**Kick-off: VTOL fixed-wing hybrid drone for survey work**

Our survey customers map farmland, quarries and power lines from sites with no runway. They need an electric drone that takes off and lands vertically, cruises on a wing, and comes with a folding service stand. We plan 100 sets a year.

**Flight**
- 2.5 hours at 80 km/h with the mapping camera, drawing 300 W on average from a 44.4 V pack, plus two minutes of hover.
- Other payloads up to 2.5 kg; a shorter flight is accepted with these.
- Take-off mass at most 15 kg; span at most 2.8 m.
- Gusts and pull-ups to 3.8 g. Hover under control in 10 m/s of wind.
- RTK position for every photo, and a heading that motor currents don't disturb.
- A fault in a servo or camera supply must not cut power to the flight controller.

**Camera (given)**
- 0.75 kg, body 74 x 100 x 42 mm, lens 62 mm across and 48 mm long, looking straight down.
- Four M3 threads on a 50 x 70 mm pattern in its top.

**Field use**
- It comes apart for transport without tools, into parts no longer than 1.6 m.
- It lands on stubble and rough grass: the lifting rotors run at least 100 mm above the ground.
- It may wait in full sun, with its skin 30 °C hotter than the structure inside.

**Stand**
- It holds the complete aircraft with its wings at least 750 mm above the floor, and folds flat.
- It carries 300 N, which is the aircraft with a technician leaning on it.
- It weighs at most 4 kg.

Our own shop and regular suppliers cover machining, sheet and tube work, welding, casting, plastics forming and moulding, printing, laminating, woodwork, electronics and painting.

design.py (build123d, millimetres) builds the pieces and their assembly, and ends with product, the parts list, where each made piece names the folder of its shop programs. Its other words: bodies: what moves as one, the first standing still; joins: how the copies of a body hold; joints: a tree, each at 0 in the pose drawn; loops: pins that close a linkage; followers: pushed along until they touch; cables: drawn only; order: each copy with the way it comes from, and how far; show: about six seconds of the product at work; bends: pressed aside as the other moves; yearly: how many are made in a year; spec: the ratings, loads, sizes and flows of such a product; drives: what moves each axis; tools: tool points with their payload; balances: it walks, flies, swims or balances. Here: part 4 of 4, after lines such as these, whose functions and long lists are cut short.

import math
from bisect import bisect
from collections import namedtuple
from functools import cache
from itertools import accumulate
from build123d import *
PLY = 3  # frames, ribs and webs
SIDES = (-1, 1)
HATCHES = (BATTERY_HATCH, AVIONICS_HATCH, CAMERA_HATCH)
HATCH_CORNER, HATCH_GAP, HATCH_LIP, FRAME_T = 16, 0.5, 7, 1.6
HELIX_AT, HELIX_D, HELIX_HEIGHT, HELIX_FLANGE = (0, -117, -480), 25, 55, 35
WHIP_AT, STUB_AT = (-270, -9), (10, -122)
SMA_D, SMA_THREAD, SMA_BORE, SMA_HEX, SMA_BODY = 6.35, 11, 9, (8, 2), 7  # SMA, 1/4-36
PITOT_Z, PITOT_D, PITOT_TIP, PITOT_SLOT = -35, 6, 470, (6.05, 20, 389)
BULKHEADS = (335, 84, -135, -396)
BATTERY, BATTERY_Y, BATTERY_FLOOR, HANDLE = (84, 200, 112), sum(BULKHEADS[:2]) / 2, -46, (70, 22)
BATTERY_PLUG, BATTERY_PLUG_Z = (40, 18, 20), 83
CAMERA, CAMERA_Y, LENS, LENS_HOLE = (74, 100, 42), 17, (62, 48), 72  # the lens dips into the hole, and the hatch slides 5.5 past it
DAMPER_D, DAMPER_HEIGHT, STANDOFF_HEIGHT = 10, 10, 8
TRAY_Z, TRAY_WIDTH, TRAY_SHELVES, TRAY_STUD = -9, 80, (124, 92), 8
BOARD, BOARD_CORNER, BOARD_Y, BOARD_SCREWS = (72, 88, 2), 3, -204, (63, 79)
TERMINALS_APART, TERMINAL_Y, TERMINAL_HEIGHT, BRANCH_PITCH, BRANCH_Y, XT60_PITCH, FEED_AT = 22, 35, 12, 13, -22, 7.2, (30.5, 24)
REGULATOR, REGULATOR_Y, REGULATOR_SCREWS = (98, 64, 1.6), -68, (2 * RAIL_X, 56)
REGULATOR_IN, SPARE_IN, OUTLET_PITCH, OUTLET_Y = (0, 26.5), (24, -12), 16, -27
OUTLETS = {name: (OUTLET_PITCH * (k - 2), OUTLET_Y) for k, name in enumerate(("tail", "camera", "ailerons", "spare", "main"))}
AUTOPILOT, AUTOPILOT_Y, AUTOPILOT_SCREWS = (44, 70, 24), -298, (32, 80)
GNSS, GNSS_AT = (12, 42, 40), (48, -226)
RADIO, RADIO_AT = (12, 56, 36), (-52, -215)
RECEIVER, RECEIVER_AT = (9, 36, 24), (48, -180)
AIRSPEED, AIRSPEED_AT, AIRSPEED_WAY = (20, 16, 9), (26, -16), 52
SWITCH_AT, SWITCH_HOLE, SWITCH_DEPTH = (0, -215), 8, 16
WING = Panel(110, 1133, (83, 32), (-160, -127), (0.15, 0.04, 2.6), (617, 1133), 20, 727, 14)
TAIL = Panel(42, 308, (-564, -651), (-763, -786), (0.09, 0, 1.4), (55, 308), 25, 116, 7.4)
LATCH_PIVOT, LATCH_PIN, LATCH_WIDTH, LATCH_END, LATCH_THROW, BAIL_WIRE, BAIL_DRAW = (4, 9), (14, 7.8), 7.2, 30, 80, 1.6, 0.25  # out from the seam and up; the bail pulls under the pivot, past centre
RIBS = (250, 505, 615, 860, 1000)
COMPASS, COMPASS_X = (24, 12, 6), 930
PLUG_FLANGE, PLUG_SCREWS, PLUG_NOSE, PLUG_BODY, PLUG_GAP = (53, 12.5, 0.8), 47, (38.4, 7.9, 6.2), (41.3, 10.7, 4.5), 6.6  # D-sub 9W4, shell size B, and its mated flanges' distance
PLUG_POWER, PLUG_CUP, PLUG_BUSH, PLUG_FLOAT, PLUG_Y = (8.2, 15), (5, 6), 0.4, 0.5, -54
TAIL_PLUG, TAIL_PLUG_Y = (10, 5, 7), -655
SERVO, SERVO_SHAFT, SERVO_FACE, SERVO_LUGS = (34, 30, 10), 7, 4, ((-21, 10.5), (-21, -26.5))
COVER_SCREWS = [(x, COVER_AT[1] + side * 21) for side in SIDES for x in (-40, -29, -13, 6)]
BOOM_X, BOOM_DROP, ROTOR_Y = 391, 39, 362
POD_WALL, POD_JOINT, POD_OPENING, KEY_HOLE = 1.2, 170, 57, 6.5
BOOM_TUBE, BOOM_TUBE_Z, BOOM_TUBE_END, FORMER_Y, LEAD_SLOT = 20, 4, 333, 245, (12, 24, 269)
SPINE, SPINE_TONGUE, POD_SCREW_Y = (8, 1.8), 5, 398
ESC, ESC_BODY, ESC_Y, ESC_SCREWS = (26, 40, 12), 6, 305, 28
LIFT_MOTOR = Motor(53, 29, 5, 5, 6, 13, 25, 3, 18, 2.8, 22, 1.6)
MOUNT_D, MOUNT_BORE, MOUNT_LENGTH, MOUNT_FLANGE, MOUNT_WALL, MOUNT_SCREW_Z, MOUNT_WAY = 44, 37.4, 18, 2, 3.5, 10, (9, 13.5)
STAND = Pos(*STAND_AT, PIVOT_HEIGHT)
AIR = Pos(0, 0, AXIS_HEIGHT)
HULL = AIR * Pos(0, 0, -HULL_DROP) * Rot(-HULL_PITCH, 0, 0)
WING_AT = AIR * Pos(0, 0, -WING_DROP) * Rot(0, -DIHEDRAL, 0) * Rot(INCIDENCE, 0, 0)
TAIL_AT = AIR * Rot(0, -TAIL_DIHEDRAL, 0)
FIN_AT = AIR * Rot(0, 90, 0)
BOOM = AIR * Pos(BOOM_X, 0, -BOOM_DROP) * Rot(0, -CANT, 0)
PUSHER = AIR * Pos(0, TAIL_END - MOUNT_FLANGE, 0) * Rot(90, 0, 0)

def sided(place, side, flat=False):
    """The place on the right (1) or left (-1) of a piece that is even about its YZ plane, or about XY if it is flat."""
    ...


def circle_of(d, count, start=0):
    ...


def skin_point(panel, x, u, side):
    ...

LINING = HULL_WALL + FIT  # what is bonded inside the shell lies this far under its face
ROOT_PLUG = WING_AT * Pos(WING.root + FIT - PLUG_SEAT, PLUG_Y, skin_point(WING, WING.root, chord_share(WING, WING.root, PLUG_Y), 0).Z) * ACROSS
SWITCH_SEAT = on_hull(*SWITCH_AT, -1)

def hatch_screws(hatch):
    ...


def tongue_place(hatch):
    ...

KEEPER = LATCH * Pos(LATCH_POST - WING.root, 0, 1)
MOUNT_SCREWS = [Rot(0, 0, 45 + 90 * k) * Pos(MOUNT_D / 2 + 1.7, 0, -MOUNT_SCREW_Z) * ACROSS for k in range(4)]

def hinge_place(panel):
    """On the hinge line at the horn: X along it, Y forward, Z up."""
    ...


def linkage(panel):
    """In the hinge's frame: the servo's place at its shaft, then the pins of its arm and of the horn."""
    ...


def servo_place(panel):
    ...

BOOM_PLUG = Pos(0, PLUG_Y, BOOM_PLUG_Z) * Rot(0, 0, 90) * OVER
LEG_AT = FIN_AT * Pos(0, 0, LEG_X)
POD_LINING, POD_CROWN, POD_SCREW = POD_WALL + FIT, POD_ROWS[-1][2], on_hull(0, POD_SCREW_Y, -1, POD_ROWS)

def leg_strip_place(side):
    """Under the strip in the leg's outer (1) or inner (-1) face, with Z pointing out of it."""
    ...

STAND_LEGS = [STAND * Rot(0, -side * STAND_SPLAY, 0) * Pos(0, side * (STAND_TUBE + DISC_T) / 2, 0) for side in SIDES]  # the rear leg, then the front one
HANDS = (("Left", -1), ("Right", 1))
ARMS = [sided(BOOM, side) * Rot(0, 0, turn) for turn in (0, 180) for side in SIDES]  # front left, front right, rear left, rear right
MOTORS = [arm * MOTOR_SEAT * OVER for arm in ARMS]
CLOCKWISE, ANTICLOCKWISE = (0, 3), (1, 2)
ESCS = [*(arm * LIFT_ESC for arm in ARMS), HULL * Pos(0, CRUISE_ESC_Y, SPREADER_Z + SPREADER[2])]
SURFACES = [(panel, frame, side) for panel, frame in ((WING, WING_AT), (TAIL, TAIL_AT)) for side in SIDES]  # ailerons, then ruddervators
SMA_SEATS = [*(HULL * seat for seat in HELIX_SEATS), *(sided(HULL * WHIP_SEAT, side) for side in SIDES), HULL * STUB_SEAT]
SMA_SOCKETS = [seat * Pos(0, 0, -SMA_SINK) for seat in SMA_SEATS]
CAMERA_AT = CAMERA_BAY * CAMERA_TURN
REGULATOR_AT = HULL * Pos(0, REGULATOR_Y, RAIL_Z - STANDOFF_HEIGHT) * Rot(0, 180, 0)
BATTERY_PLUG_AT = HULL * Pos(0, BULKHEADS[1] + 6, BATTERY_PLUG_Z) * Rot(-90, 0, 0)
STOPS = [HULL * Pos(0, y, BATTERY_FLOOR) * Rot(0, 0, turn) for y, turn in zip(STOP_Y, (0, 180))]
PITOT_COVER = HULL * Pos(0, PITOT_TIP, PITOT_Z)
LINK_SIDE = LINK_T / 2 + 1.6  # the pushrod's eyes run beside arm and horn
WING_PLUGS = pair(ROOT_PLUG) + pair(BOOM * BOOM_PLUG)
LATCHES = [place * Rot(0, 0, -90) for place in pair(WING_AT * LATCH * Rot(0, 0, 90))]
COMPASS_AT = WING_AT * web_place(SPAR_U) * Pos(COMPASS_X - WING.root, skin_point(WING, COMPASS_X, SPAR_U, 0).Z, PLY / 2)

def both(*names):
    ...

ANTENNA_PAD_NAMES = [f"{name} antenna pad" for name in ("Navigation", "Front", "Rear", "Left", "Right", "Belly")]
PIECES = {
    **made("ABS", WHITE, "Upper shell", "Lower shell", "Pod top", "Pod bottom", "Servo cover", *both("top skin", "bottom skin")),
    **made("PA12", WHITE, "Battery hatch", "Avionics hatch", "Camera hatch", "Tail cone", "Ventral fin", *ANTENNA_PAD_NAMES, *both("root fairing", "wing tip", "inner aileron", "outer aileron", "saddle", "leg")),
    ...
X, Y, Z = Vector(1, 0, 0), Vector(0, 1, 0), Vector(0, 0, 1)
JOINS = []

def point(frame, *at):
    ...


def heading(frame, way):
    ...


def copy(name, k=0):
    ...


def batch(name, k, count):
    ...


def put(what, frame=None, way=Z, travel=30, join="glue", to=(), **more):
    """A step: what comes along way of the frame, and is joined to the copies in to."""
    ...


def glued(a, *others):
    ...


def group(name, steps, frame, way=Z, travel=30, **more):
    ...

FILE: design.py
def motor_copies(name, k):
    """The standing and the turning parts of a motor."""
    return ([copy(f"{name} motor base", k), copy(f"{name} motor stator", k), *batch(f"{name} bearing outer ring", k, 2)],
            [copy(f"{name} motor bell", k), copy(f"{name} motor collar", k), *batch(f"{name} bearing inner ring", k, 2)])


def rotor_copies(k):
    shade, hand, n = ("Black", "Clockwise", CLOCKWISE.index(k)) if k in CLOCKWISE else ("Bright", "Anticlockwise", ANTICLOCKWISE.index(k))
    return copy(f"{shade} hub", n), copy(f"{hand} propeller", n), copy(f"{shade} propeller nut", n)


def controller_steps(k):
    return [put(copy("Motor controller", k), ESCS[k], Z, 15), put(batch("Controller screw", k, 2), ESCS[k], Z, 15)]


def connector_steps(k, socket=None):
    """Screws down a wing joint's socket, if one is named, or else its plug."""
    way = Z if socket else -Z
    return [put(socket or copy("Wing plug", k), WING_PLUGS[k], way, 25), put(batch("Socket screw" if socket else "Plug screw", k, 2), WING_PLUGS[k], way, 20)]


def antenna_steps(shell, *numbers):
    return [step for k in numbers for step in (put(copy(ANTENNA_PAD_NAMES[k]), SMA_SEATS[k], Z, 12, to=shell), put(copy("Antenna socket", k), SMA_SEATS[k], -Z, 15),
                                               put(copy("Socket nut", k), SMA_SEATS[k], Z, 12))]


def stop_steps(k):
    return group(f"battery stop {k + 1}", [put(copy("Battery stop", k)), put(copy("Stop pad", k), STOPS[k], Y, 10, to=copy("Battery stop", k))], None,
                 path=[heading(STOPS[k], move) for move in (Z * 6, Y * 60, Z * 160)])


def lining_steps(k, name, shell):
    hatch = HATCHES[k]
    inserts = [put(copy("Hatch insert", 2 * k + i), HULL * place, Z, 8, "press", f"{name} hatch frame-1") for i, place in enumerate(hatch_screws(hatch))]
    glued(f"{name} hatch frame-1", shell)
    return group(f"{name} hatch frame", [put(f"{name} hatch frame-1"), *inserts], HULL, Z * -hatch.side, 120)


def hatch_steps(k, name):
    """Its tongue goes under the lip first; then it is laid down and screwed."""
    hatch = HATCHES[k]
    tongue = HULL * tongue_place(hatch)
    turn = {"at": point(tongue, 0, HATCH_LIP + 5, -LINING - FRAME_T), "axis": heading(tongue, X), "angle": -2.5}
    path = [heading(tongue, Vector(0, -5.5, 0.6)), heading(HULL, Z * hatch.side * 70)]
    washers, screws = ([put(copy(piece, 2 * k + i), HULL * place, Z, 12) for i, place in enumerate(hatch_screws(hatch))] for piece in ("Retaining washer", "Hatch screw"))
    return [*washers, put(f"{name} hatch-1", turn=turn, path=path), *screws]


def fuselage_steps():
    nose, main, rear, tail = bulkheads = [f"{name} bulkhead-1" for name in ("Nose", "Main", "Rear", "Tail")]
    sides, longerons, tray = batch("Wing box side", 0, 2), batch("Longeron", 0, 2), "Avionics tray-1"
    equipment = [put(tray), put(batch("Board standoff", 0, 6) + batch("Damper", 0, 4), HULL, Z, 10), put(batch("Tray nut", 0, 10), HULL, -Z, 10),
                 put(["Satellite receiver-1", "Telemetry radio-1", "Control receiver-1"], HULL, Z, 15, to=tray)]
    frame = [put(main), put(sides, HULL, -Y, 10, to=main), put(rear, HULL, -Y, 10, to=[*sides, tray]), *group("avionics tray", equipment, HULL, -Y, 10),
             put(tail, HULL, -Y, 10, to=tray), put(batch("Payload rail", 0, 2), HULL, Y, 230, to=[main, rear]), put("Battery tray-1", HULL, Y, 10, to=main), put(nose, HULL, Y, 10, to="Battery tray-1"),
             *(put(longeron, HULL, X * side, 20, to=bulkheads) for longeron, side in zip(longerons, SIDES)),
             put("Battery socket-1", HULL, Y, 25, to=main), put("Airspeed sensor-1", HULL, Y, 15, to=nose)]
    lower = [put("Lower shell-1"), *lining_steps(2, "Camera", "Lower shell-1"), put([copy(name) for name in both("belly vent")], HULL, -Z, 30, to="Lower shell-1"),
             *antenna_steps("Lower shell-1", 3, 4, 5), put("Arming switch-1", HULL * SWITCH_SEAT, Z, 25, to="Lower shell-1")]
    upper = [put("Upper shell-1"), *lining_steps(0, "Battery", "Upper shell-1"), *lining_steps(1, "Avionics", "Upper shell-1"), *antenna_steps("Upper shell-1", 0, 1, 2)]
    glued("Lower shell-1", *bulkheads, *longerons)
    glued("Upper shell-1", "Lower shell-1", "Tail cone-1", *bulkheads, *longerons)
    sleeves = ["Main centre sleeve-1", "Rear centre sleeve-1"]
    steps = [*frame, *group("lower half", lower, HULL, -Z, 110), put("Pitot tube-1", HULL, Y, 110, to=[nose, "Lower shell-1"]), put("Tail cone-1", HULL, Z, 80, to="Lower shell-1"),
             *group("upper half", upper, HULL, Z, 120), put(sleeves, AIR, X, 230, to=sides),
             put("Tail tube-3", FIN_AT, X, 30, to="Tail cone-1"), put("Ventral fin-1", FIN_AT, X, 120, to=["Tail cone-1", "Tail tube-3"])]
    for k, (hand, side) in enumerate(HANDS):
        steps += [put(f"{hand} root fairing-1", AIR, X * side, 60, to=["Upper shell-1", *sleeves]), *connector_steps(k, copy("Root socket", k)),
                  put(copy("Keeper insert", k), sided(WING_AT * KEEPER, side), Z, 10, "press", f"{hand} root fairing-1"),
                  put(copy("Keeper collar", k), sided(WING_AT * KEEPER, side), Z, 10), put(copy("Latch keeper", k), sided(WING_AT * KEEPER, side), Z, 15, to=copy("Keeper insert", k)),
                  put(copy("Tail socket", k), sided(TAIL_AT, side), X * side, 12, to="Tail cone-1")]
    camera = [put("Camera plate-1"), put("Mapping camera-1", CAMERA_AT, -Z, 10), put(batch("Equipment screw", 2, 4), CAMERA_AT, Z, 10)]
    return [*steps, put("Power board-1", HULL, Z, 110), put(batch("Equipment screw", 0, 4), HULL, Z, 100), put("Flight controller-1", HULL, Z, 100), put(batch("Equipment screw", 1, 4), HULL, Z, 100),
            *group("cruise controller", [put("Heat spreader-1"), *controller_steps(4)], None, path=[heading(HULL, move) for move in (Z * 30, Y * 120, Z * 80)]),
            put(batch("Spreader screw", 0, 2), HULL, Z, 100), put([copy("Board standoff", k) for k in range(6, 10)], HULL, -Z, 120),
            put("Regulator board-1", path=[heading(HULL, move) for move in (-Z * 20, Y * 45, -Z * 100)]), put(batch("Equipment screw", 4, 4), HULL, -Z, 110),
            put(batch("Camera damper", 0, 4), HULL, -Z, 120), *group("camera", camera, HULL, -Z, 110), put(batch("Equipment screw", 3, 4), HULL, -Z, 110)]


def pusher_steps():
    motor = [put(sum(motor_copies("Cruise", 0), [])), put("Pusher mount-1", PUSHER, -Z, 10), put(batch("Cruise motor screw", 0, 4), PUSHER, -Z, 30)]
    return [*group("cruise motor", motor, PUSHER, Z, 25), *(put(copy("Mount screw", k), PUSHER * screw, Z, 10) for k, screw in enumerate(MOUNT_SCREWS)),
            *(put(copy(name), PUSHER, Z, 40) for name in ("Spinner backplate", "Pusher propeller", "Pusher washer", "Pusher nut", "Spinner")),
            put("Spinner screw-1", PUSHER, Z, 40, to="Cruise motor bell-1")]


def surface_copies(k):
    hand, name = HANDS[k % 2][0], ("aileron", "ruddervator")[k // 2]
    return [f"{hand} {part}-1" for part in (("inner aileron", "outer aileron"), (name,))[k // 2]], copy(f"{name.title()} horn", k % 2), copy(f"{name.title()} hinge", k % 2), f"{hand.lower()} {name}"


def surface_steps(k, fixed):
    """Hinges a flap to what is fixed, then fits its servo and linkage."""
    panel, frame, side = SURFACES[k]
    flap, horn, tape, name = surface_copies(k)
    hinge, servo = sided(frame * hinge_place(panel), side), sided(frame * servo_place(panel), side)
    steps = [put(flap[0]), *(put(half, sided(frame, side), X * side, 15, to=flap[0]) for half in flap[1:]), put(horn, hinge, -Z, 15, to=flap[0])]
    return [*group(name, steps, sided(frame, side), -Y, 70), put(tape, hinge, Z, 10, to=[fixed, *flap]),
            put([copy("Servo", k), copy("Servo arm", k)], servo, -Z, 25), put(batch("Servo screw", k, 2), servo, -Z, 25), put(copy("Servo cover", k), servo, -Z, 25),
            put(batch("Cover screw", k, len(COVER_SCREWS)), servo, -Z, 12), put(copy("Pushrod", k), hinge, X * side, 10), put(batch("Link screw", k, 2), hinge, X * side, 12),
            put(batch("Link nut", k, 2), hinge, X * -side, 6)]


def wing_steps(k):
    hand, side = HANDS[k]
    frame, out = sided(WING_AT, side), X * side
    top, bottom, root, hard, tip, bay = (f"{hand} {name}-1" for name in ("top skin", "bottom skin", "root rib", "boom rib", "wing tip", "servo frame"))
    inner, outer, rear, caps, ribs = copy("Inner spar web", k), copy("Outer spar web", k), copy("Rear spar", k), batch("Spar cap", k, 2), [copy(f"Rib {c}", k) for c in "ABCDE"]
    stringers, nose = [copy(f"Stringer {c}", k) for c in "ABCDEF"], f"{hand} nose strip-1"
    steps = [put(hard), *connector_steps(2 + k, copy("Boom socket", k)), put([inner, *stringers[:3]], frame, -out, 10, to=hard), put([outer, *stringers[3:]], frame, out, 10, to=hard),
             put(copy("Compass", k), sided(COMPASS_AT, side), Z, 10, to=outer), put(ribs[0], frame, Z, 40, to=[inner, *stringers[:3]]), put(ribs[1:], frame, Z, 40, to=[outer, stringers[3]]),
             put(root, frame, -out, 10, to=[inner, *stringers[:3]]), put(rear, frame, -Y, 60, to=ribs[3:]), put(nose, frame, Y, 20, to=[hard, *ribs]),
             put(caps[0], frame, Z, 10, to=[inner, outer]), put(caps[1], frame, -Z, 10, to=[inner, outer]),
             put(copy("Main wing sleeve", k), AIR, -out, 330, to=[root, ribs[0], hard]), put(copy("Rear wing sleeve", k), AIR, -out, 160, to=[root, ribs[0]]), *connector_steps(k),
             *group(f"{hand} lower skin", [put(bottom), put(bay, frame, Z, 30, to=bottom)], frame, -Z, 40), put(tip, frame, Z, 50, to=bottom),
             put(top, frame, Z, 40, to=[bottom, tip, root, hard, rear, nose, caps[0], *ribs, *stringers]), *surface_steps(k, top),
             put([copy("Latch base", k), copy("Latch lever", k)], LATCHES[k], Z, 10), put(batch("Latch screw", k, 2), LATCHES[k], Z, 25)]
    glued(bottom, root, hard, rear, nose, caps[1], *ribs, *stringers)
    glued(ribs[1], *stringers[4:])
    return [*group(f"{hand} wing", steps, AIR, out, 330), put(copy("Latch bail", k), in_place="opened")]


def boom_steps(k):
    hand, side = HANDS[k]
    frame, tube, saddle = sided(BOOM, side), copy("Boom tube", k), f"{hand} saddle-1"
    steps = [put(tube), put(saddle, frame, Y, 520, to=tube), put(batch("Boom insert", k, 2), frame, Z, 15, "press", saddle),
             put(batch("Leg insert", k, 4), AIR, X * -side, 10, "press", saddle), *connector_steps(2 + k)]
    for n in (k, k + 2):
        arm, motor, former, (hub, propeller, nut) = ARMS[n], MOTORS[n], copy("Pod former", n), rotor_copies(n)
        steps += [put(former, arm, Y, 100, to=tube), put(copy("Motor plate", n), arm, Y, 55, to=tube), put(copy("Plate bolt", n), arm, X, 30), put(copy("Plate nut", n), arm, -X, 10),
                  *controller_steps(n), put(copy("Pod bottom", n), arm, -Z, 30, to=[saddle, former]),
                  *group(f"pod top {n + 1}", [put(copy("Pod top", n)), put(copy("Pod spine", n), arm, -Z, 40, to=copy("Pod top", n))], None,
                         turn={"at": point(arm, 0, POD_JOINT, POD_CROWN), "axis": heading(arm, X), "angle": 1.5}, path=[heading(arm, Y * (SPINE_TONGUE + 1)), heading(arm, Z * 35)]),
                  put(copy("Pod screw", n), arm * POD_SCREW, Z, 15),
                  put(sum(motor_copies("Lift", n), []), motor, Z, 30), put(batch("Lift motor screw", n, 4), motor, -Z, 35),
                  *group(f"hub {n + 1}", [put(hub), put(batch("Drive pin", n, 2), motor, Z, 12, "press", hub)], motor, Z, 10), put(batch("Hub screw", n, 2), motor, Z, 30),
                  put(propeller, motor, Z, 20), put(nut, motor, Z, 15, to=hub)]
    leg = [put(f"{hand} leg-1"), *(put(strip, sided(LEG_AT * leg_strip_place(face), side), Z, 10, to=f"{hand} leg-1") for strip, face in zip(batch("Leg strip", k, 2), SIDES))]
    steps += [*group(f"{hand} leg", leg, AIR, X * -side, 20), put(batch("Leg screw", k, 4), AIR, X * -side, 18)]
    return [*group(f"{hand} boom", steps, frame, -Z, 30), put([copy("Front boom screw", k), copy("Rear boom screw", k)], frame, Z, 45)]


def tail_steps(k):
    hand, side = HANDS[k]
    frame, panel = sided(TAIL_AT, side), f"{hand} tail panel-1"
    steps = [put(panel), put(copy("Tail tube", k), frame, X * -side, 100, to=panel), put(copy("Tail plug", k), frame, X * -side, 12, to=panel),
             put(copy("Tail insert", k), frame, -Z, 8, "press", panel), *surface_steps(2 + k, panel)]
    return [*group(f"{hand} tail", steps, frame, X * side, 40), put(copy("Tail screw", k), frame, -Z, 12)]


def stand_steps():
    legs = ["Rear stand leg-1", "Front stand leg-1"]
    front = [put(legs[1]), put(["Leg bush-2", "Index bush-1"], STAND, Y, 30, "weld", legs[1])]
    steps = [put(legs[0]), put("Leg bush-1", STAND, Y, 30, "weld", legs[0]), put("Lock disc-1", STAND, Y, 10, "weld", legs[0]), *group("front leg", front, STAND, Y, 10),
             put("Pivot bolt-1", STAND, -Y, 70), put("Pivot nut-1", STAND, Y, 20), put("Lock knob-1", STAND, Y, 30)]
    for n, (name, up) in enumerate((("Top bar", 1), ("Foot bar", -1))):
        for k in range(2):
            tee, bar, caps = copy("Stand tee", 2 * n + k), copy(name, k), batch("End cap", 2 * n + k, 2)
            steps += [put(tee, STAND_LEGS[k], Z * up, 80, to=legs[k]), put(bar, STAND, Y, 320, to=tee), *(put(cap, STAND, Y * way, 40, "press", bar) for cap, way in zip(caps, SIDES))]
    return [*steps, *(put(copy("Stand pad", k), STAND, Z, 30, to=copy("Top bar", k)) for k in range(2))]


def copies_in(steps):
    return [name for step in steps for name in (copies_in(step["steps"]) if "group" in step else step["put"]) if name[0] != "@"]


ANTENNAS = ("Navigation antenna-1", "Survey antenna-1", "Survey antenna-2", "Side antenna-1", "Side antenna-2", "Belly antenna-1")
AIRCRAFT = [*fuselage_steps(), *pusher_steps(), put(["Main joiner-1", "Rear joiner-1"], AIR, X, 560), *(step for steps in (wing_steps, boom_steps, tail_steps) for k in range(2) for step in steps(k)),
            *(put(name, seat, Z, 12) for name, seat in zip(ANTENNAS, SMA_SEATS)), *stop_steps(0), *stop_steps(1), put("Battery-1", HULL, Z, 160),
            put(batch("Battery strap", 0, 2), join="tie", to=["Battery-1", "Battery tray-1"], in_place="threaded"),
            put("Battery plug-1", join="press", to="Battery socket-1", path=[heading(HULL, Y * 23), heading(HULL, Z * 50)]),
            *(step for k, name in enumerate(("Battery", "Avionics", "Camera")) for step in hatch_steps(k, name)), put("Pitot cover-1", HULL, Y, 50)]
glued("Battery tray-1", *batch("Battery stop", 0, 2))
ORDER = [*stand_steps(), *group("aircraft", AIRCRAFT, AIR, Z, 300)]


# ---------------------------------------------------------------- motion

ROTORS = ("front left rotor", "front right rotor", "rear left rotor", "rear right rotor")
BODIES = {"pitot cover": ["Pitot cover-1"],
          "pusher": [*motor_copies("Cruise", 0)[1], *(copy(name) for name in ("Spinner backplate", "Pusher propeller", "Pusher washer", "Pusher nut", "Spinner", "Spinner screw"))]}
# The aircraft lies free on the stand, with its two straps taken off, and flies in all directions
# With its knob slackened, the stand folds flat or opens to three lower settings; here it stays locked at the highest
JOINTS = [{"name": "take-off", "type": "slide", "on": "stand", "moves": "airframe", "at": point(AIR, 0, 0, 0), "axis": [0, 0, 1], "range": [0, 400],
           "lifts_off": True, "comes_out": True, "holds_by": "load"},
          {"name": "pitot cover", "type": "slide", "on": "airframe", "moves": "pitot cover", "at": point(PITOT_COVER, 0, -20, 0), "axis": heading(HULL, Y), "range": [0, 60], "loose": True},
          {"name": "pusher", "type": "hinge", "on": "airframe", "moves": "pusher", "at": point(PUSHER, 0, 0, 20), "axis": heading(PUSHER, -Z)}]
DRIVES = [{"joint": "pusher", "by": ["Cruise motor stator-1", "Cruise motor bell-1"], "rated": 0.8, "peak": 1.3, "speed": 48000}]
LOOPS, FOLLOWERS, BENDS = [], [], []
for k, ((hand, _), latch) in enumerate(zip(HANDS, LATCHES)):
    lever, bail, hooked = f"{hand.lower()} latch", f"{hand.lower()} bail", [copy("Latch bail", k), copy("Latch keeper", k)]
    BODIES.update({lever: [copy("Latch lever", k)], bail: hooked[:1]})
    JOINTS += [{"name": lever, "type": "hinge", "on": "airframe", "moves": lever, "at": point(latch, LATCH_PIVOT[0], 0, LATCH_PIVOT[1]), "axis": heading(latch, -Y),
                "range": [0, LATCH_THROW], "holds_by": hooked},
               {"name": bail, "type": "hinge", "on": lever, "moves": bail, "at": point(latch, LATCH_PIN[0], 0, LATCH_PIN[1]), "axis": heading(latch, -Y), "range": [-LATCH_THROW - 40, 5]}]
    FOLLOWERS.append({"joint": bail, "between": [hooked[0], copy("Keeper collar", k)], "toward": 1})
    BENDS.append(hooked)
for k, name in enumerate(ROTORS):
    BODIES[name] = [*motor_copies("Lift", k)[1], *rotor_copies(k), *batch("Hub screw", k, 2), *batch("Drive pin", k, 2)]
    JOINTS.append({"name": name, "type": "hinge", "on": "airframe", "moves": name, "at": point(MOTORS[k], 0, 0, 12), "axis": heading(MOTORS[k], Z if k in CLOCKWISE else -Z)})
    DRIVES.append({"joint": name, "by": [copy("Lift motor stator", k), copy("Lift motor bell", k)], "rated": 0.7, "peak": 1.3, "speed": 57000})

for k, (panel, frame, side) in enumerate(SURFACES):
    flap, horn, tape, name = surface_copies(k)
    hinge, (shaft, arm_pin, horn_pin) = sided(frame * hinge_place(panel), side), linkage(panel)
    axis, beside = heading(hinge, X), X * side * LINK_SIDE
    BODIES.update({name: [*flap, horn, copy("Link screw", 2 * k + 1), copy("Link nut", 2 * k + 1)], f"{name} rod": [copy("Pushrod", k)],
                   f"{name} arm": [copy("Servo arm", k), copy("Link screw", 2 * k), copy("Link nut", 2 * k)]})
    JOINTS += [{"name": name, "type": "hinge", "on": "airframe", "moves": name, "at": point(hinge, 0, 0, 0), "axis": axis, "range": [-panel.throw, panel.throw], "flexes": tape},
               {"name": f"{name} servo", "type": "hinge", "on": "airframe", "moves": f"{name} arm", "at": point(hinge, shaft.position - X * side * 6), "axis": axis},
               {"name": f"{name} rod", "type": "hinge", "on": f"{name} arm", "moves": f"{name} rod", "at": point(hinge, arm_pin + beside), "axis": axis}]
    LOOPS.append({"between": [f"{name} rod", name], "at": point(hinge, horn_pin + beside), "axis": axis})
    # The servo's 1.0 N m, through an arm of 22 and a horn of 25
    DRIVES.append({"joint": name, "by": [copy("Servo", k), copy("Servo arm", k)], "rated": 0.6, "peak": 1.1, "speed": 400})
MOVING = {name for copies in BODIES.values() for name in copies}


def flight(seconds, height, rotors, pusher, aileron=0, rudder=(0, 0)):
    surfaces = {"left aileron": aileron, "right aileron": -aileron, "left ruddervator": rudder[0], "right ruddervator": rudder[1]}
    return {"move": {"take-off": height, "pusher": pusher, **dict.fromkeys(ROTORS, rotors), **surfaces}, "seconds": seconds, "steady": True}


# ---------------------------------------------------------------- cables

def lead(d, colour, *places):
    """A cable in the airframe through these corners, which are rounded to over three diameters."""
    spots = [place.position for place in places]
    ways = [(b - a).normalized() for a, b in zip(spots, spots[1:])]
    through = [(spots[0], ways[0])]
    for spot, before, after in zip(spots[1:], ways, ways[1:]):
        reach = max(3.2 * d * math.tan(math.radians(before.get_angle(after)) / 2), 3)
        through += [(spot - before * reach, before), (spot + after * reach, after)]
    through.append((spots[-1], ways[-1]))
    return {"d": d, "finish": f"{colour} rubber", "through": [["airframe", [round(v, 2) for v in spot], [round(v, 4) for v in way]] for spot, way in through]}


def servo_lead(apart, *places):
    """Minus, plus and signal, side by side."""
    return [lead(1.3, colour, *(Pos(apart * 1.3 * k) * place for place in places)) for k, colour in ((-1, "brown"), (0, "red"), (1, "orange"))]


def way(frame, *spots):
    return [frame * Pos(*spot) for spot in spots]


def harness():
    board, pilot = TRAY_Z + STANDOFF_HEIGHT + BOARD[2], TRAY_Z + DAMPER_HEIGHT + 7
    flank, gnss, radio = AUTOPILOT[0] / 2, TRAY_Z + GNSS[2], (RADIO_AT[0], RADIO_AT[1] - RADIO[1] / 2)
    inside = [place * Pos(0, 0, -SMA_BODY) for place in SMA_SOCKETS]
    cup, terminal = PLUG_FLANGE[2] + PLUG_BODY[2], (TERMINALS_APART / 2, BOARD_Y + TERMINAL_Y)
    poles, cables = (("red", 1), ("black", -1)), []
    branch = lambda k, pole, z: way(HULL, *((k * BRANCH_PITCH, BOARD_Y + BRANCH_Y + pole * XT60_PITCH / 2, height) for height in (board, z)))
    outlet = lambda name, reach: way(REGULATOR_AT, *((*OUTLETS[name], REGULATOR[2] + z) for z in (0, reach)))
    for colour, pole in poles:
        x, top = pole * terminal[0], BATTERY_FLOOR + BATTERY[2]
        cables += [lead(6.3, colour, *way(HULL, (x, 153, top), (x, 136, BATTERY_PLUG_Z)), BATTERY_PLUG_AT * Pos(x, 0, BATTERY_PLUG[2])),
                   lead(6.3, colour, BATTERY_PLUG_AT * Pos(x, 0, -BATTERY_PLUG[2]), *way(HULL, (x, -30, 81), (x, -110, 64), (x, terminal[1], 64), (x, terminal[1], board + TERMINAL_HEIGHT))),
                   lead(3.5, colour, *branch(0, pole, 36 + 2 * pole), *way(HULL, (-34, -262, 36 + 2 * pole), (-34, -350, 20 + 2 * pole), (4 * pole, -388, 14 + 2 * pole)),
                        *way(ESCS[4], *((4 * pole, ESC[1] / 2 + reach, 3) for reach in (8, 0))))]
    for k, (hand, side) in enumerate(HANDS):
        boom, wing, tail = (sided(frame, side) for frame in (BOOM, WING_AT, TAIL_AT))
        in_wing_at = lambda x, u, dy=0, dz=0: wing * Pos(side * x, (middle := skin_point(WING, x, u, 0)).Y + dy, middle.Z + dz)
        root = lambda y, z, up=0: sided(ROOT_PLUG * Pos(y, up, z), side)
        at_boom = lambda y, z, inward=0: sided(BOOM * BOOM_PLUG * Pos(y, -inward, z), side)
        servo_end = lambda frame, panel: way(sided(frame * servo_place(panel), side), *((-side * (SERVO_FACE + SERVO[0] + back), -8, 0) for back in (16, 0)))
        for arm, end in zip(ARMS[k::2], (1, -1)):
            for colour, pole in poles:
                contact, lane, high = end * PLUG_POWER[pole * end < 0], 27 - 4 * end, 52.5 - 2.5 * pole
                cables += [lead(3.5, colour, *branch(side * (3 - end) / 2, pole, high), *way(HULL, (side * lane, -180, high), (side * lane, -100, high)),
                                root(contact, lane - 102), root(contact, -cup - PLUG_CUP[1])),
                           lead(3.5, colour, *(root(contact, PLUG_GAP + cup + PLUG_CUP[1] + on) for on in (0, 15)), in_wing_at(RIBS[0], 0.56, 0.4 * contact),
                                *(at_boom(contact, -cup - PLUG_CUP[1] / 2, inward) for inward in (25, PLUG_BODY[1] / 2))),
                           lead(3.5, colour, at_boom(contact, PLUG_GAP + cup + PLUG_CUP[1]),
                                *way(arm, (0, end * (PLUG_Y + contact), -2.5), (3.3 * pole, end * (PLUG_Y + contact) + 30, -2.5), (3.3 * pole, LEAD_SLOT[2] - 10, -2.5),
                                     (3.3 * pole, LEAD_SLOT[2] + 8, -8), (3.3 * pole, ESC_Y - ESC[1] / 2, -8)))]
            cables += [lead(1.8, "grey", at_boom(2 * end, PLUG_GAP + cup), *way(arm, (5, end * PLUG_Y + 2, 4), (5, end * PLUG_Y + 40, 4), (0, LEAD_SLOT[2] - 10, 2), (0, LEAD_SLOT[2] + 8, -8), (0, ESC_Y - ESC[1] / 2, -8))),
                       *(lead(3.3, "black", *way(arm, (x, ESC_Y + ESC[1] / 2, -8.2), (x, ROTOR_Y - (LIFT_MOTOR.can - 1) / 2, -8.2))) for x in (-3.5, 0, 3.5))]
        past_boom = lambda dy, dz: [in_wing_at(RIBS[0], 0.56, dy, dz), *(at_boom(14 + dy, -12.6, inward) for inward in (25, -25)), *(in_wing_at(x, 0.42, dy) for x in RIBS[1:3])]
        cables += [lead(2.8, "grey", *way(HULL, (12 * side, AUTOPILOT_Y + 25, pilot + 3), (12 * side, AUTOPILOT_Y + 25, 61), (18 * side, -200, 61), (18 * side, -57, 61)),
                        root(0, -56, 1.5), root(0, -cup, 1.5)),
                   lead(2.6, "red", *outlet("ailerons", 22), *way(HULL, (4 * side, -114, -8), (12 * side, -114, 25), (12 * side, -57, 25)), root(0, -60, -1.5), root(0, -cup, -1.5)),
                   lead(1.8, "grey", root(0, PLUG_GAP + cup), in_wing_at(RIBS[0], 0.56), *(at_boom(0, -cup - 2.5, inward) for inward in (25, 0))),
                   *servo_lead(Y, *(root(0, PLUG_GAP + cup + on, 2.5) for on in (0, 20)), *past_boom(0, 4), *servo_end(WING_AT, WING)),
                   lead(2, "grey", *(root(3, PLUG_GAP + cup + on, -2.5) for on in (0, 20)), *past_boom(-3, -4), *(in_wing_at(x, 0.39, 0, 7.5) for x in (WING.horn - 55, WING.horn + 20)),
                        in_wing_at(RIBS[3], 0.42), *(sided(COMPASS_AT * Pos(-COMPASS[0] / 2 - back, 0, COMPASS[2] / 2), side) for back in (12, 0))),
                   *servo_lead(X * side + Y, *way(HULL, (12 * side, AUTOPILOT_Y - 25, pilot + 3), (12 * side, AUTOPILOT_Y - 25, 28), (10 * side, -420, 24)),
                               *way(AIR, (8 * side, -545, 10), (4 * side, -590, 17), (4 * side, -628, 16)), *way(tail, (14 * side, TAIL_PLUG_Y, 0), ((TAIL.root - TAIL_PLUG[2]) * side, TAIL_PLUG_Y, 0))),
                   *servo_lead(Y, *way(tail, *(((TAIL.root + TAIL_PLUG[2] + on) * side, TAIL_PLUG_Y, 0) for on in (0, 10))), *servo_end(TAIL_AT, TAIL))]
    for x, z in circle_of(3.8, 3, 90):
        cables.append(lead(3, "black", *way(ESCS[4], (3 * x, -ESC[1] / 2, 3), (3 * x, -ESC[1] / 2 - 30, 3)), *way(AIR, (x, -590, z - 12), (x, -635, z - 9), (x, -715, z + 11)),
                           *way(PUSHER, (x, MOUNT_WAY[1] + z, -25), (x, MOUNT_WAY[1] + z, 0))))
    for name, x, y in (("main", -43, -324), ("spare", -39, -310), ("tail", 39, -324)):
        cables.append(lead(2.8, "red", *outlet(name, 22), *way(HULL, (x, -118, -8), (x, -126, 12), (x, y, 12), (math.copysign(flank, x), y, 12))))
    (x, y), sensor, feed = GNSS_AT, BULKHEADS[0] + (PLY + AIRSPEED[2]) / 2, (FEED_AT[0], BOARD_Y + FEED_AT[1])
    return cables + [
        lead(3.2, "red", *way(HULL, (*feed, board), (*feed, 26), (feed[0], -162, 26), (26, -146, 9), (26, -124, 9), (24, -108, -16), (24, -70, -16)),
             *way(REGULATOR_AT, *((*REGULATOR_IN, REGULATOR[2] + z) for z in (30, 0)))),
        lead(2.6, "red", *way(HULL, (-feed[0], feed[1], board), (-feed[0], feed[1], 26), (-feed[0], -162, 26), (-26, -146, 9), (-26, -124, 9)),
             *way(REGULATOR_AT, *((*SPARE_IN, REGULATOR[2] + z) for z in (16, 0)))),  # the spare converter's own feed
        lead(2.6, "red", *outlet("camera", 24), CAMERA_AT * Pos(-OUTLETS["camera"][0], -CAMERA[1] / 2, -15)),
        lead(1.8, "grey", *way(HULL, (0, AUTOPILOT_Y - 25, pilot + 3), (0, AUTOPILOT_Y - 25, 23), (0, -380, 23)), *way(ESCS[4], *((0, ESC[1] / 2 + reach, 3) for reach in (8, 0)))),
        lead(2.5, "grey", *way(HULL, (flank, -272, pilot), (x, -272, pilot), (x, y - GNSS[1] / 2, pilot))),
        lead(2.5, "grey", *way(HULL, (-flank, -272, pilot), (radio[0], -272, pilot), (*radio, pilot))),
        lead(2.5, "grey", *way(HULL, (flank, -298, pilot), (64, -298, pilot), (64, RECEIVER_AT[1], pilot), (RECEIVER_AT[0] + RECEIVER[0] / 2, RECEIVER_AT[1], pilot))),
        lead(2.5, "grey", *way(HULL, (flank, -310, pilot), (47, -310, pilot), (47, -300, -35)), *way(HULL * SWITCH_SEAT, (0, 0, -40), (0, 0, -SWITCH_DEPTH))),
        lead(3, "grey", *way(HULL, (-flank, -285, pilot), (-62, -285, pilot), (-62, -175, pilot), (-50, -150, 7), (-50, -124, 6), (-48, -104, -14), (-20, -60, -14)), CAMERA_AT * Pos(-20, -CAMERA[1] / 2, -19)),
        lead(2.5, "grey", *way(HULL, (flank, -285, pilot), (58, -285, pilot), (58, -240, 16), (58, -170, 16), (55, -145, 7), (55, 100, 4), (AIRSPEED_WAY, 300, AIRSPEED_AT[1]),
                               (AIRSPEED_WAY, sensor + 2, AIRSPEED_AT[1]), (AIRSPEED_AT[0] + AIRSPEED[0] / 2, sensor + 2, AIRSPEED_AT[1]))),
        lead(3, "clear", *way(HULL, (0, 358, PITOT_Z + PITOT_D / 2), (0, 358, AIRSPEED_AT[1]), (AIRSPEED_AT[0], 358, AIRSPEED_AT[1]), (AIRSPEED_AT[0], sensor + AIRSPEED[2] / 2, AIRSPEED_AT[1]))),  # static pressure
        lead(3, "clear", *way(HULL, (PITOT_D / 2, sensor, PITOT_Z), (AIRSPEED_AT[0], sensor, PITOT_Z), (AIRSPEED_AT[0], sensor, AIRSPEED_AT[1] - AIRSPEED[1] / 2))),  # total pressure
        lead(2.5, "black", *way(HULL, (*radio, -3), (radio[0], *WHIP_AT)), inside[3]),
        lead(2.5, "black", *way(HULL, (*radio, 20), (radio[0], -256, 20), (53, -256, 20), (53, *WHIP_AT)), inside[4]),
        lead(2.5, "black", *way(HULL, (RECEIVER_AT[0], RECEIVER_AT[1] + RECEIVER[1] / 2, 0), (RECEIVER_AT[0], -148, 0), (RECEIVER_AT[0], -148, -38), (*STUB_AT, -42)), inside[5]),
        lead(2.5, "black", *way(HULL, (x, y + 14, gnss), (x, y + 14, 54), (26, -175, 69), (20, -120, 69), (18, -40, 72), (0, HELIX_AT[0], 72)), inside[0]),
        lead(2.5, "black", *way(HULL, (x, y, gnss), (x, y, 57), (0, -210, 72), (0, HELIX_AT[1], 70)), inside[1]),
        lead(2.5, "black", *way(HULL, (x, y - 14, gnss), (x, y - 14, 42), (22, -330, 34), (20, -420, 30), (0, HELIX_AT[2], 26)), inside[2])]


product = {
    "name": "INSEE-250 VTOL mapping drone on its stand",
    "yearly": 100,
    "pieces": PIECES,
    "bodies": {"stand": [], "airframe": [name for name in copies_in(AIRCRAFT) if name not in MOVING], **BODIES},
    "joins": JOINS,
    "joints": JOINTS,
    "loops": LOOPS,
    "followers": FOLLOWERS,
    "bends": BENDS,
    "drives": DRIVES,
    "balances": True,
    # The pack drawn lifts 1.2 kg. The full 2.5 kg flies with a 16 Ah 15C pack of 2.9 kg, 84 x 176 x 93, against the nose bulkhead, with three stops behind it.
    # The centre of gravity is then 21 behind the rotors' middle, and 18 (9 % of the chord) ahead of the neutral point.
    "tools": [{"on": "Mapping camera-1", "at": point(CAMERA_AT, 0, 0, -CAMERA[2]), "payload_kg": 2.5}],
    # Pack, 44.4 V, fused at 175 A: 8 AWG pair through the 180 A plug to the power board's 250 A terminals and its shunts; 7 A in cruise, 50 A in the hover, at most 164 A by the controllers' limits.
    # Lift rails, 44.4 V, 36 A peak each: from its own 40 A fuse a twisted 14 AWG pair runs through 40 A contacts at root and boom to each 40 A controller; three phases to its motor (53 N at 9500 rpm and 29 A).
    # Cruise rail, 44.4 V, 28 A peak: from a 40 A fuse a twisted 14 AWG pair runs along the left side to the fifth controller; three phases down the tail cone.
    # A three-core lead, fused at 10 A, takes the pack's voltage and the current signal to the regulator board and feeds four converters; a two-core lead, fused at 5 A, feeds the spare avionics one.
    # Each of the five converters has a 2 A fuse of its own:
    # main and spare avionics rails, 5 V 2 A each, to the flight controller's two power inputs, and on through its leads to satellite receiver, radio, control receiver and airspeed sensor;
    # aileron rail, 7.4 V 5 A, through the root plugs to two servos of 2 A peak and the two compasses; tail rail, 7.4 V 5 A, through the flight controller's outputs to the other two; camera rail, 7.4 V 2 A.
    # The root plug's five signal contacts carry the aileron's three cores and a CAN pair for that side's two controllers and compass; a lead of its own reaches the cruise controller.
    # Heading comes from the compasses in the wings, 530 from the nearest motor lead, and from the two survey antennas; the motors are sensorless and brake electrically.
    # The arming switch and the radio's kill command cut all five throttles; the battery plug cuts every rail.
    # Leads are sleeved where they pass metal, tied to each frame, and end in plugs with slack behind them; sleeves, ties, twist, small plugs and slack are not drawn
    "cables": harness(),
    "order": ORDER,
    # The show squeezes a flight into 400 of height, so its pusher turns where the flight controller locks the real one
    "show": [flight(0.8, 0, 720, 0), flight(1.4, 400, 2880, 0), flight(1, 400, 4320, 1080, 20, (25, 25)), flight(1, 400, 5040, 2520, -20, (-25, -25)),
             flight(0.8, 400, 6120, 3600, 0, (20, -20)), flight(1.4, 0, 8280, 3960)],
    "spec": {"grams": 12000 + 3000,
             "size": [2500, None, None], "volts": 44.4, "watts": 300, "run_hours": 2.5,
             "loads": [{"on": "Lift motor base-2", "newtons": 53, "way": [0, 0, 1]}, {"on": "Cruise motor base-1", "newtons": 46, "way": [0, 1, 0]},  # full thrust
                       {"on": "Battery-1", "newtons": 150, "way": [0, 0, -1]}, {"on": "Mapping camera-1", "newtons": 93, "way": [0, 0, -1]}]},  # pack and payload at 3.8 g
}
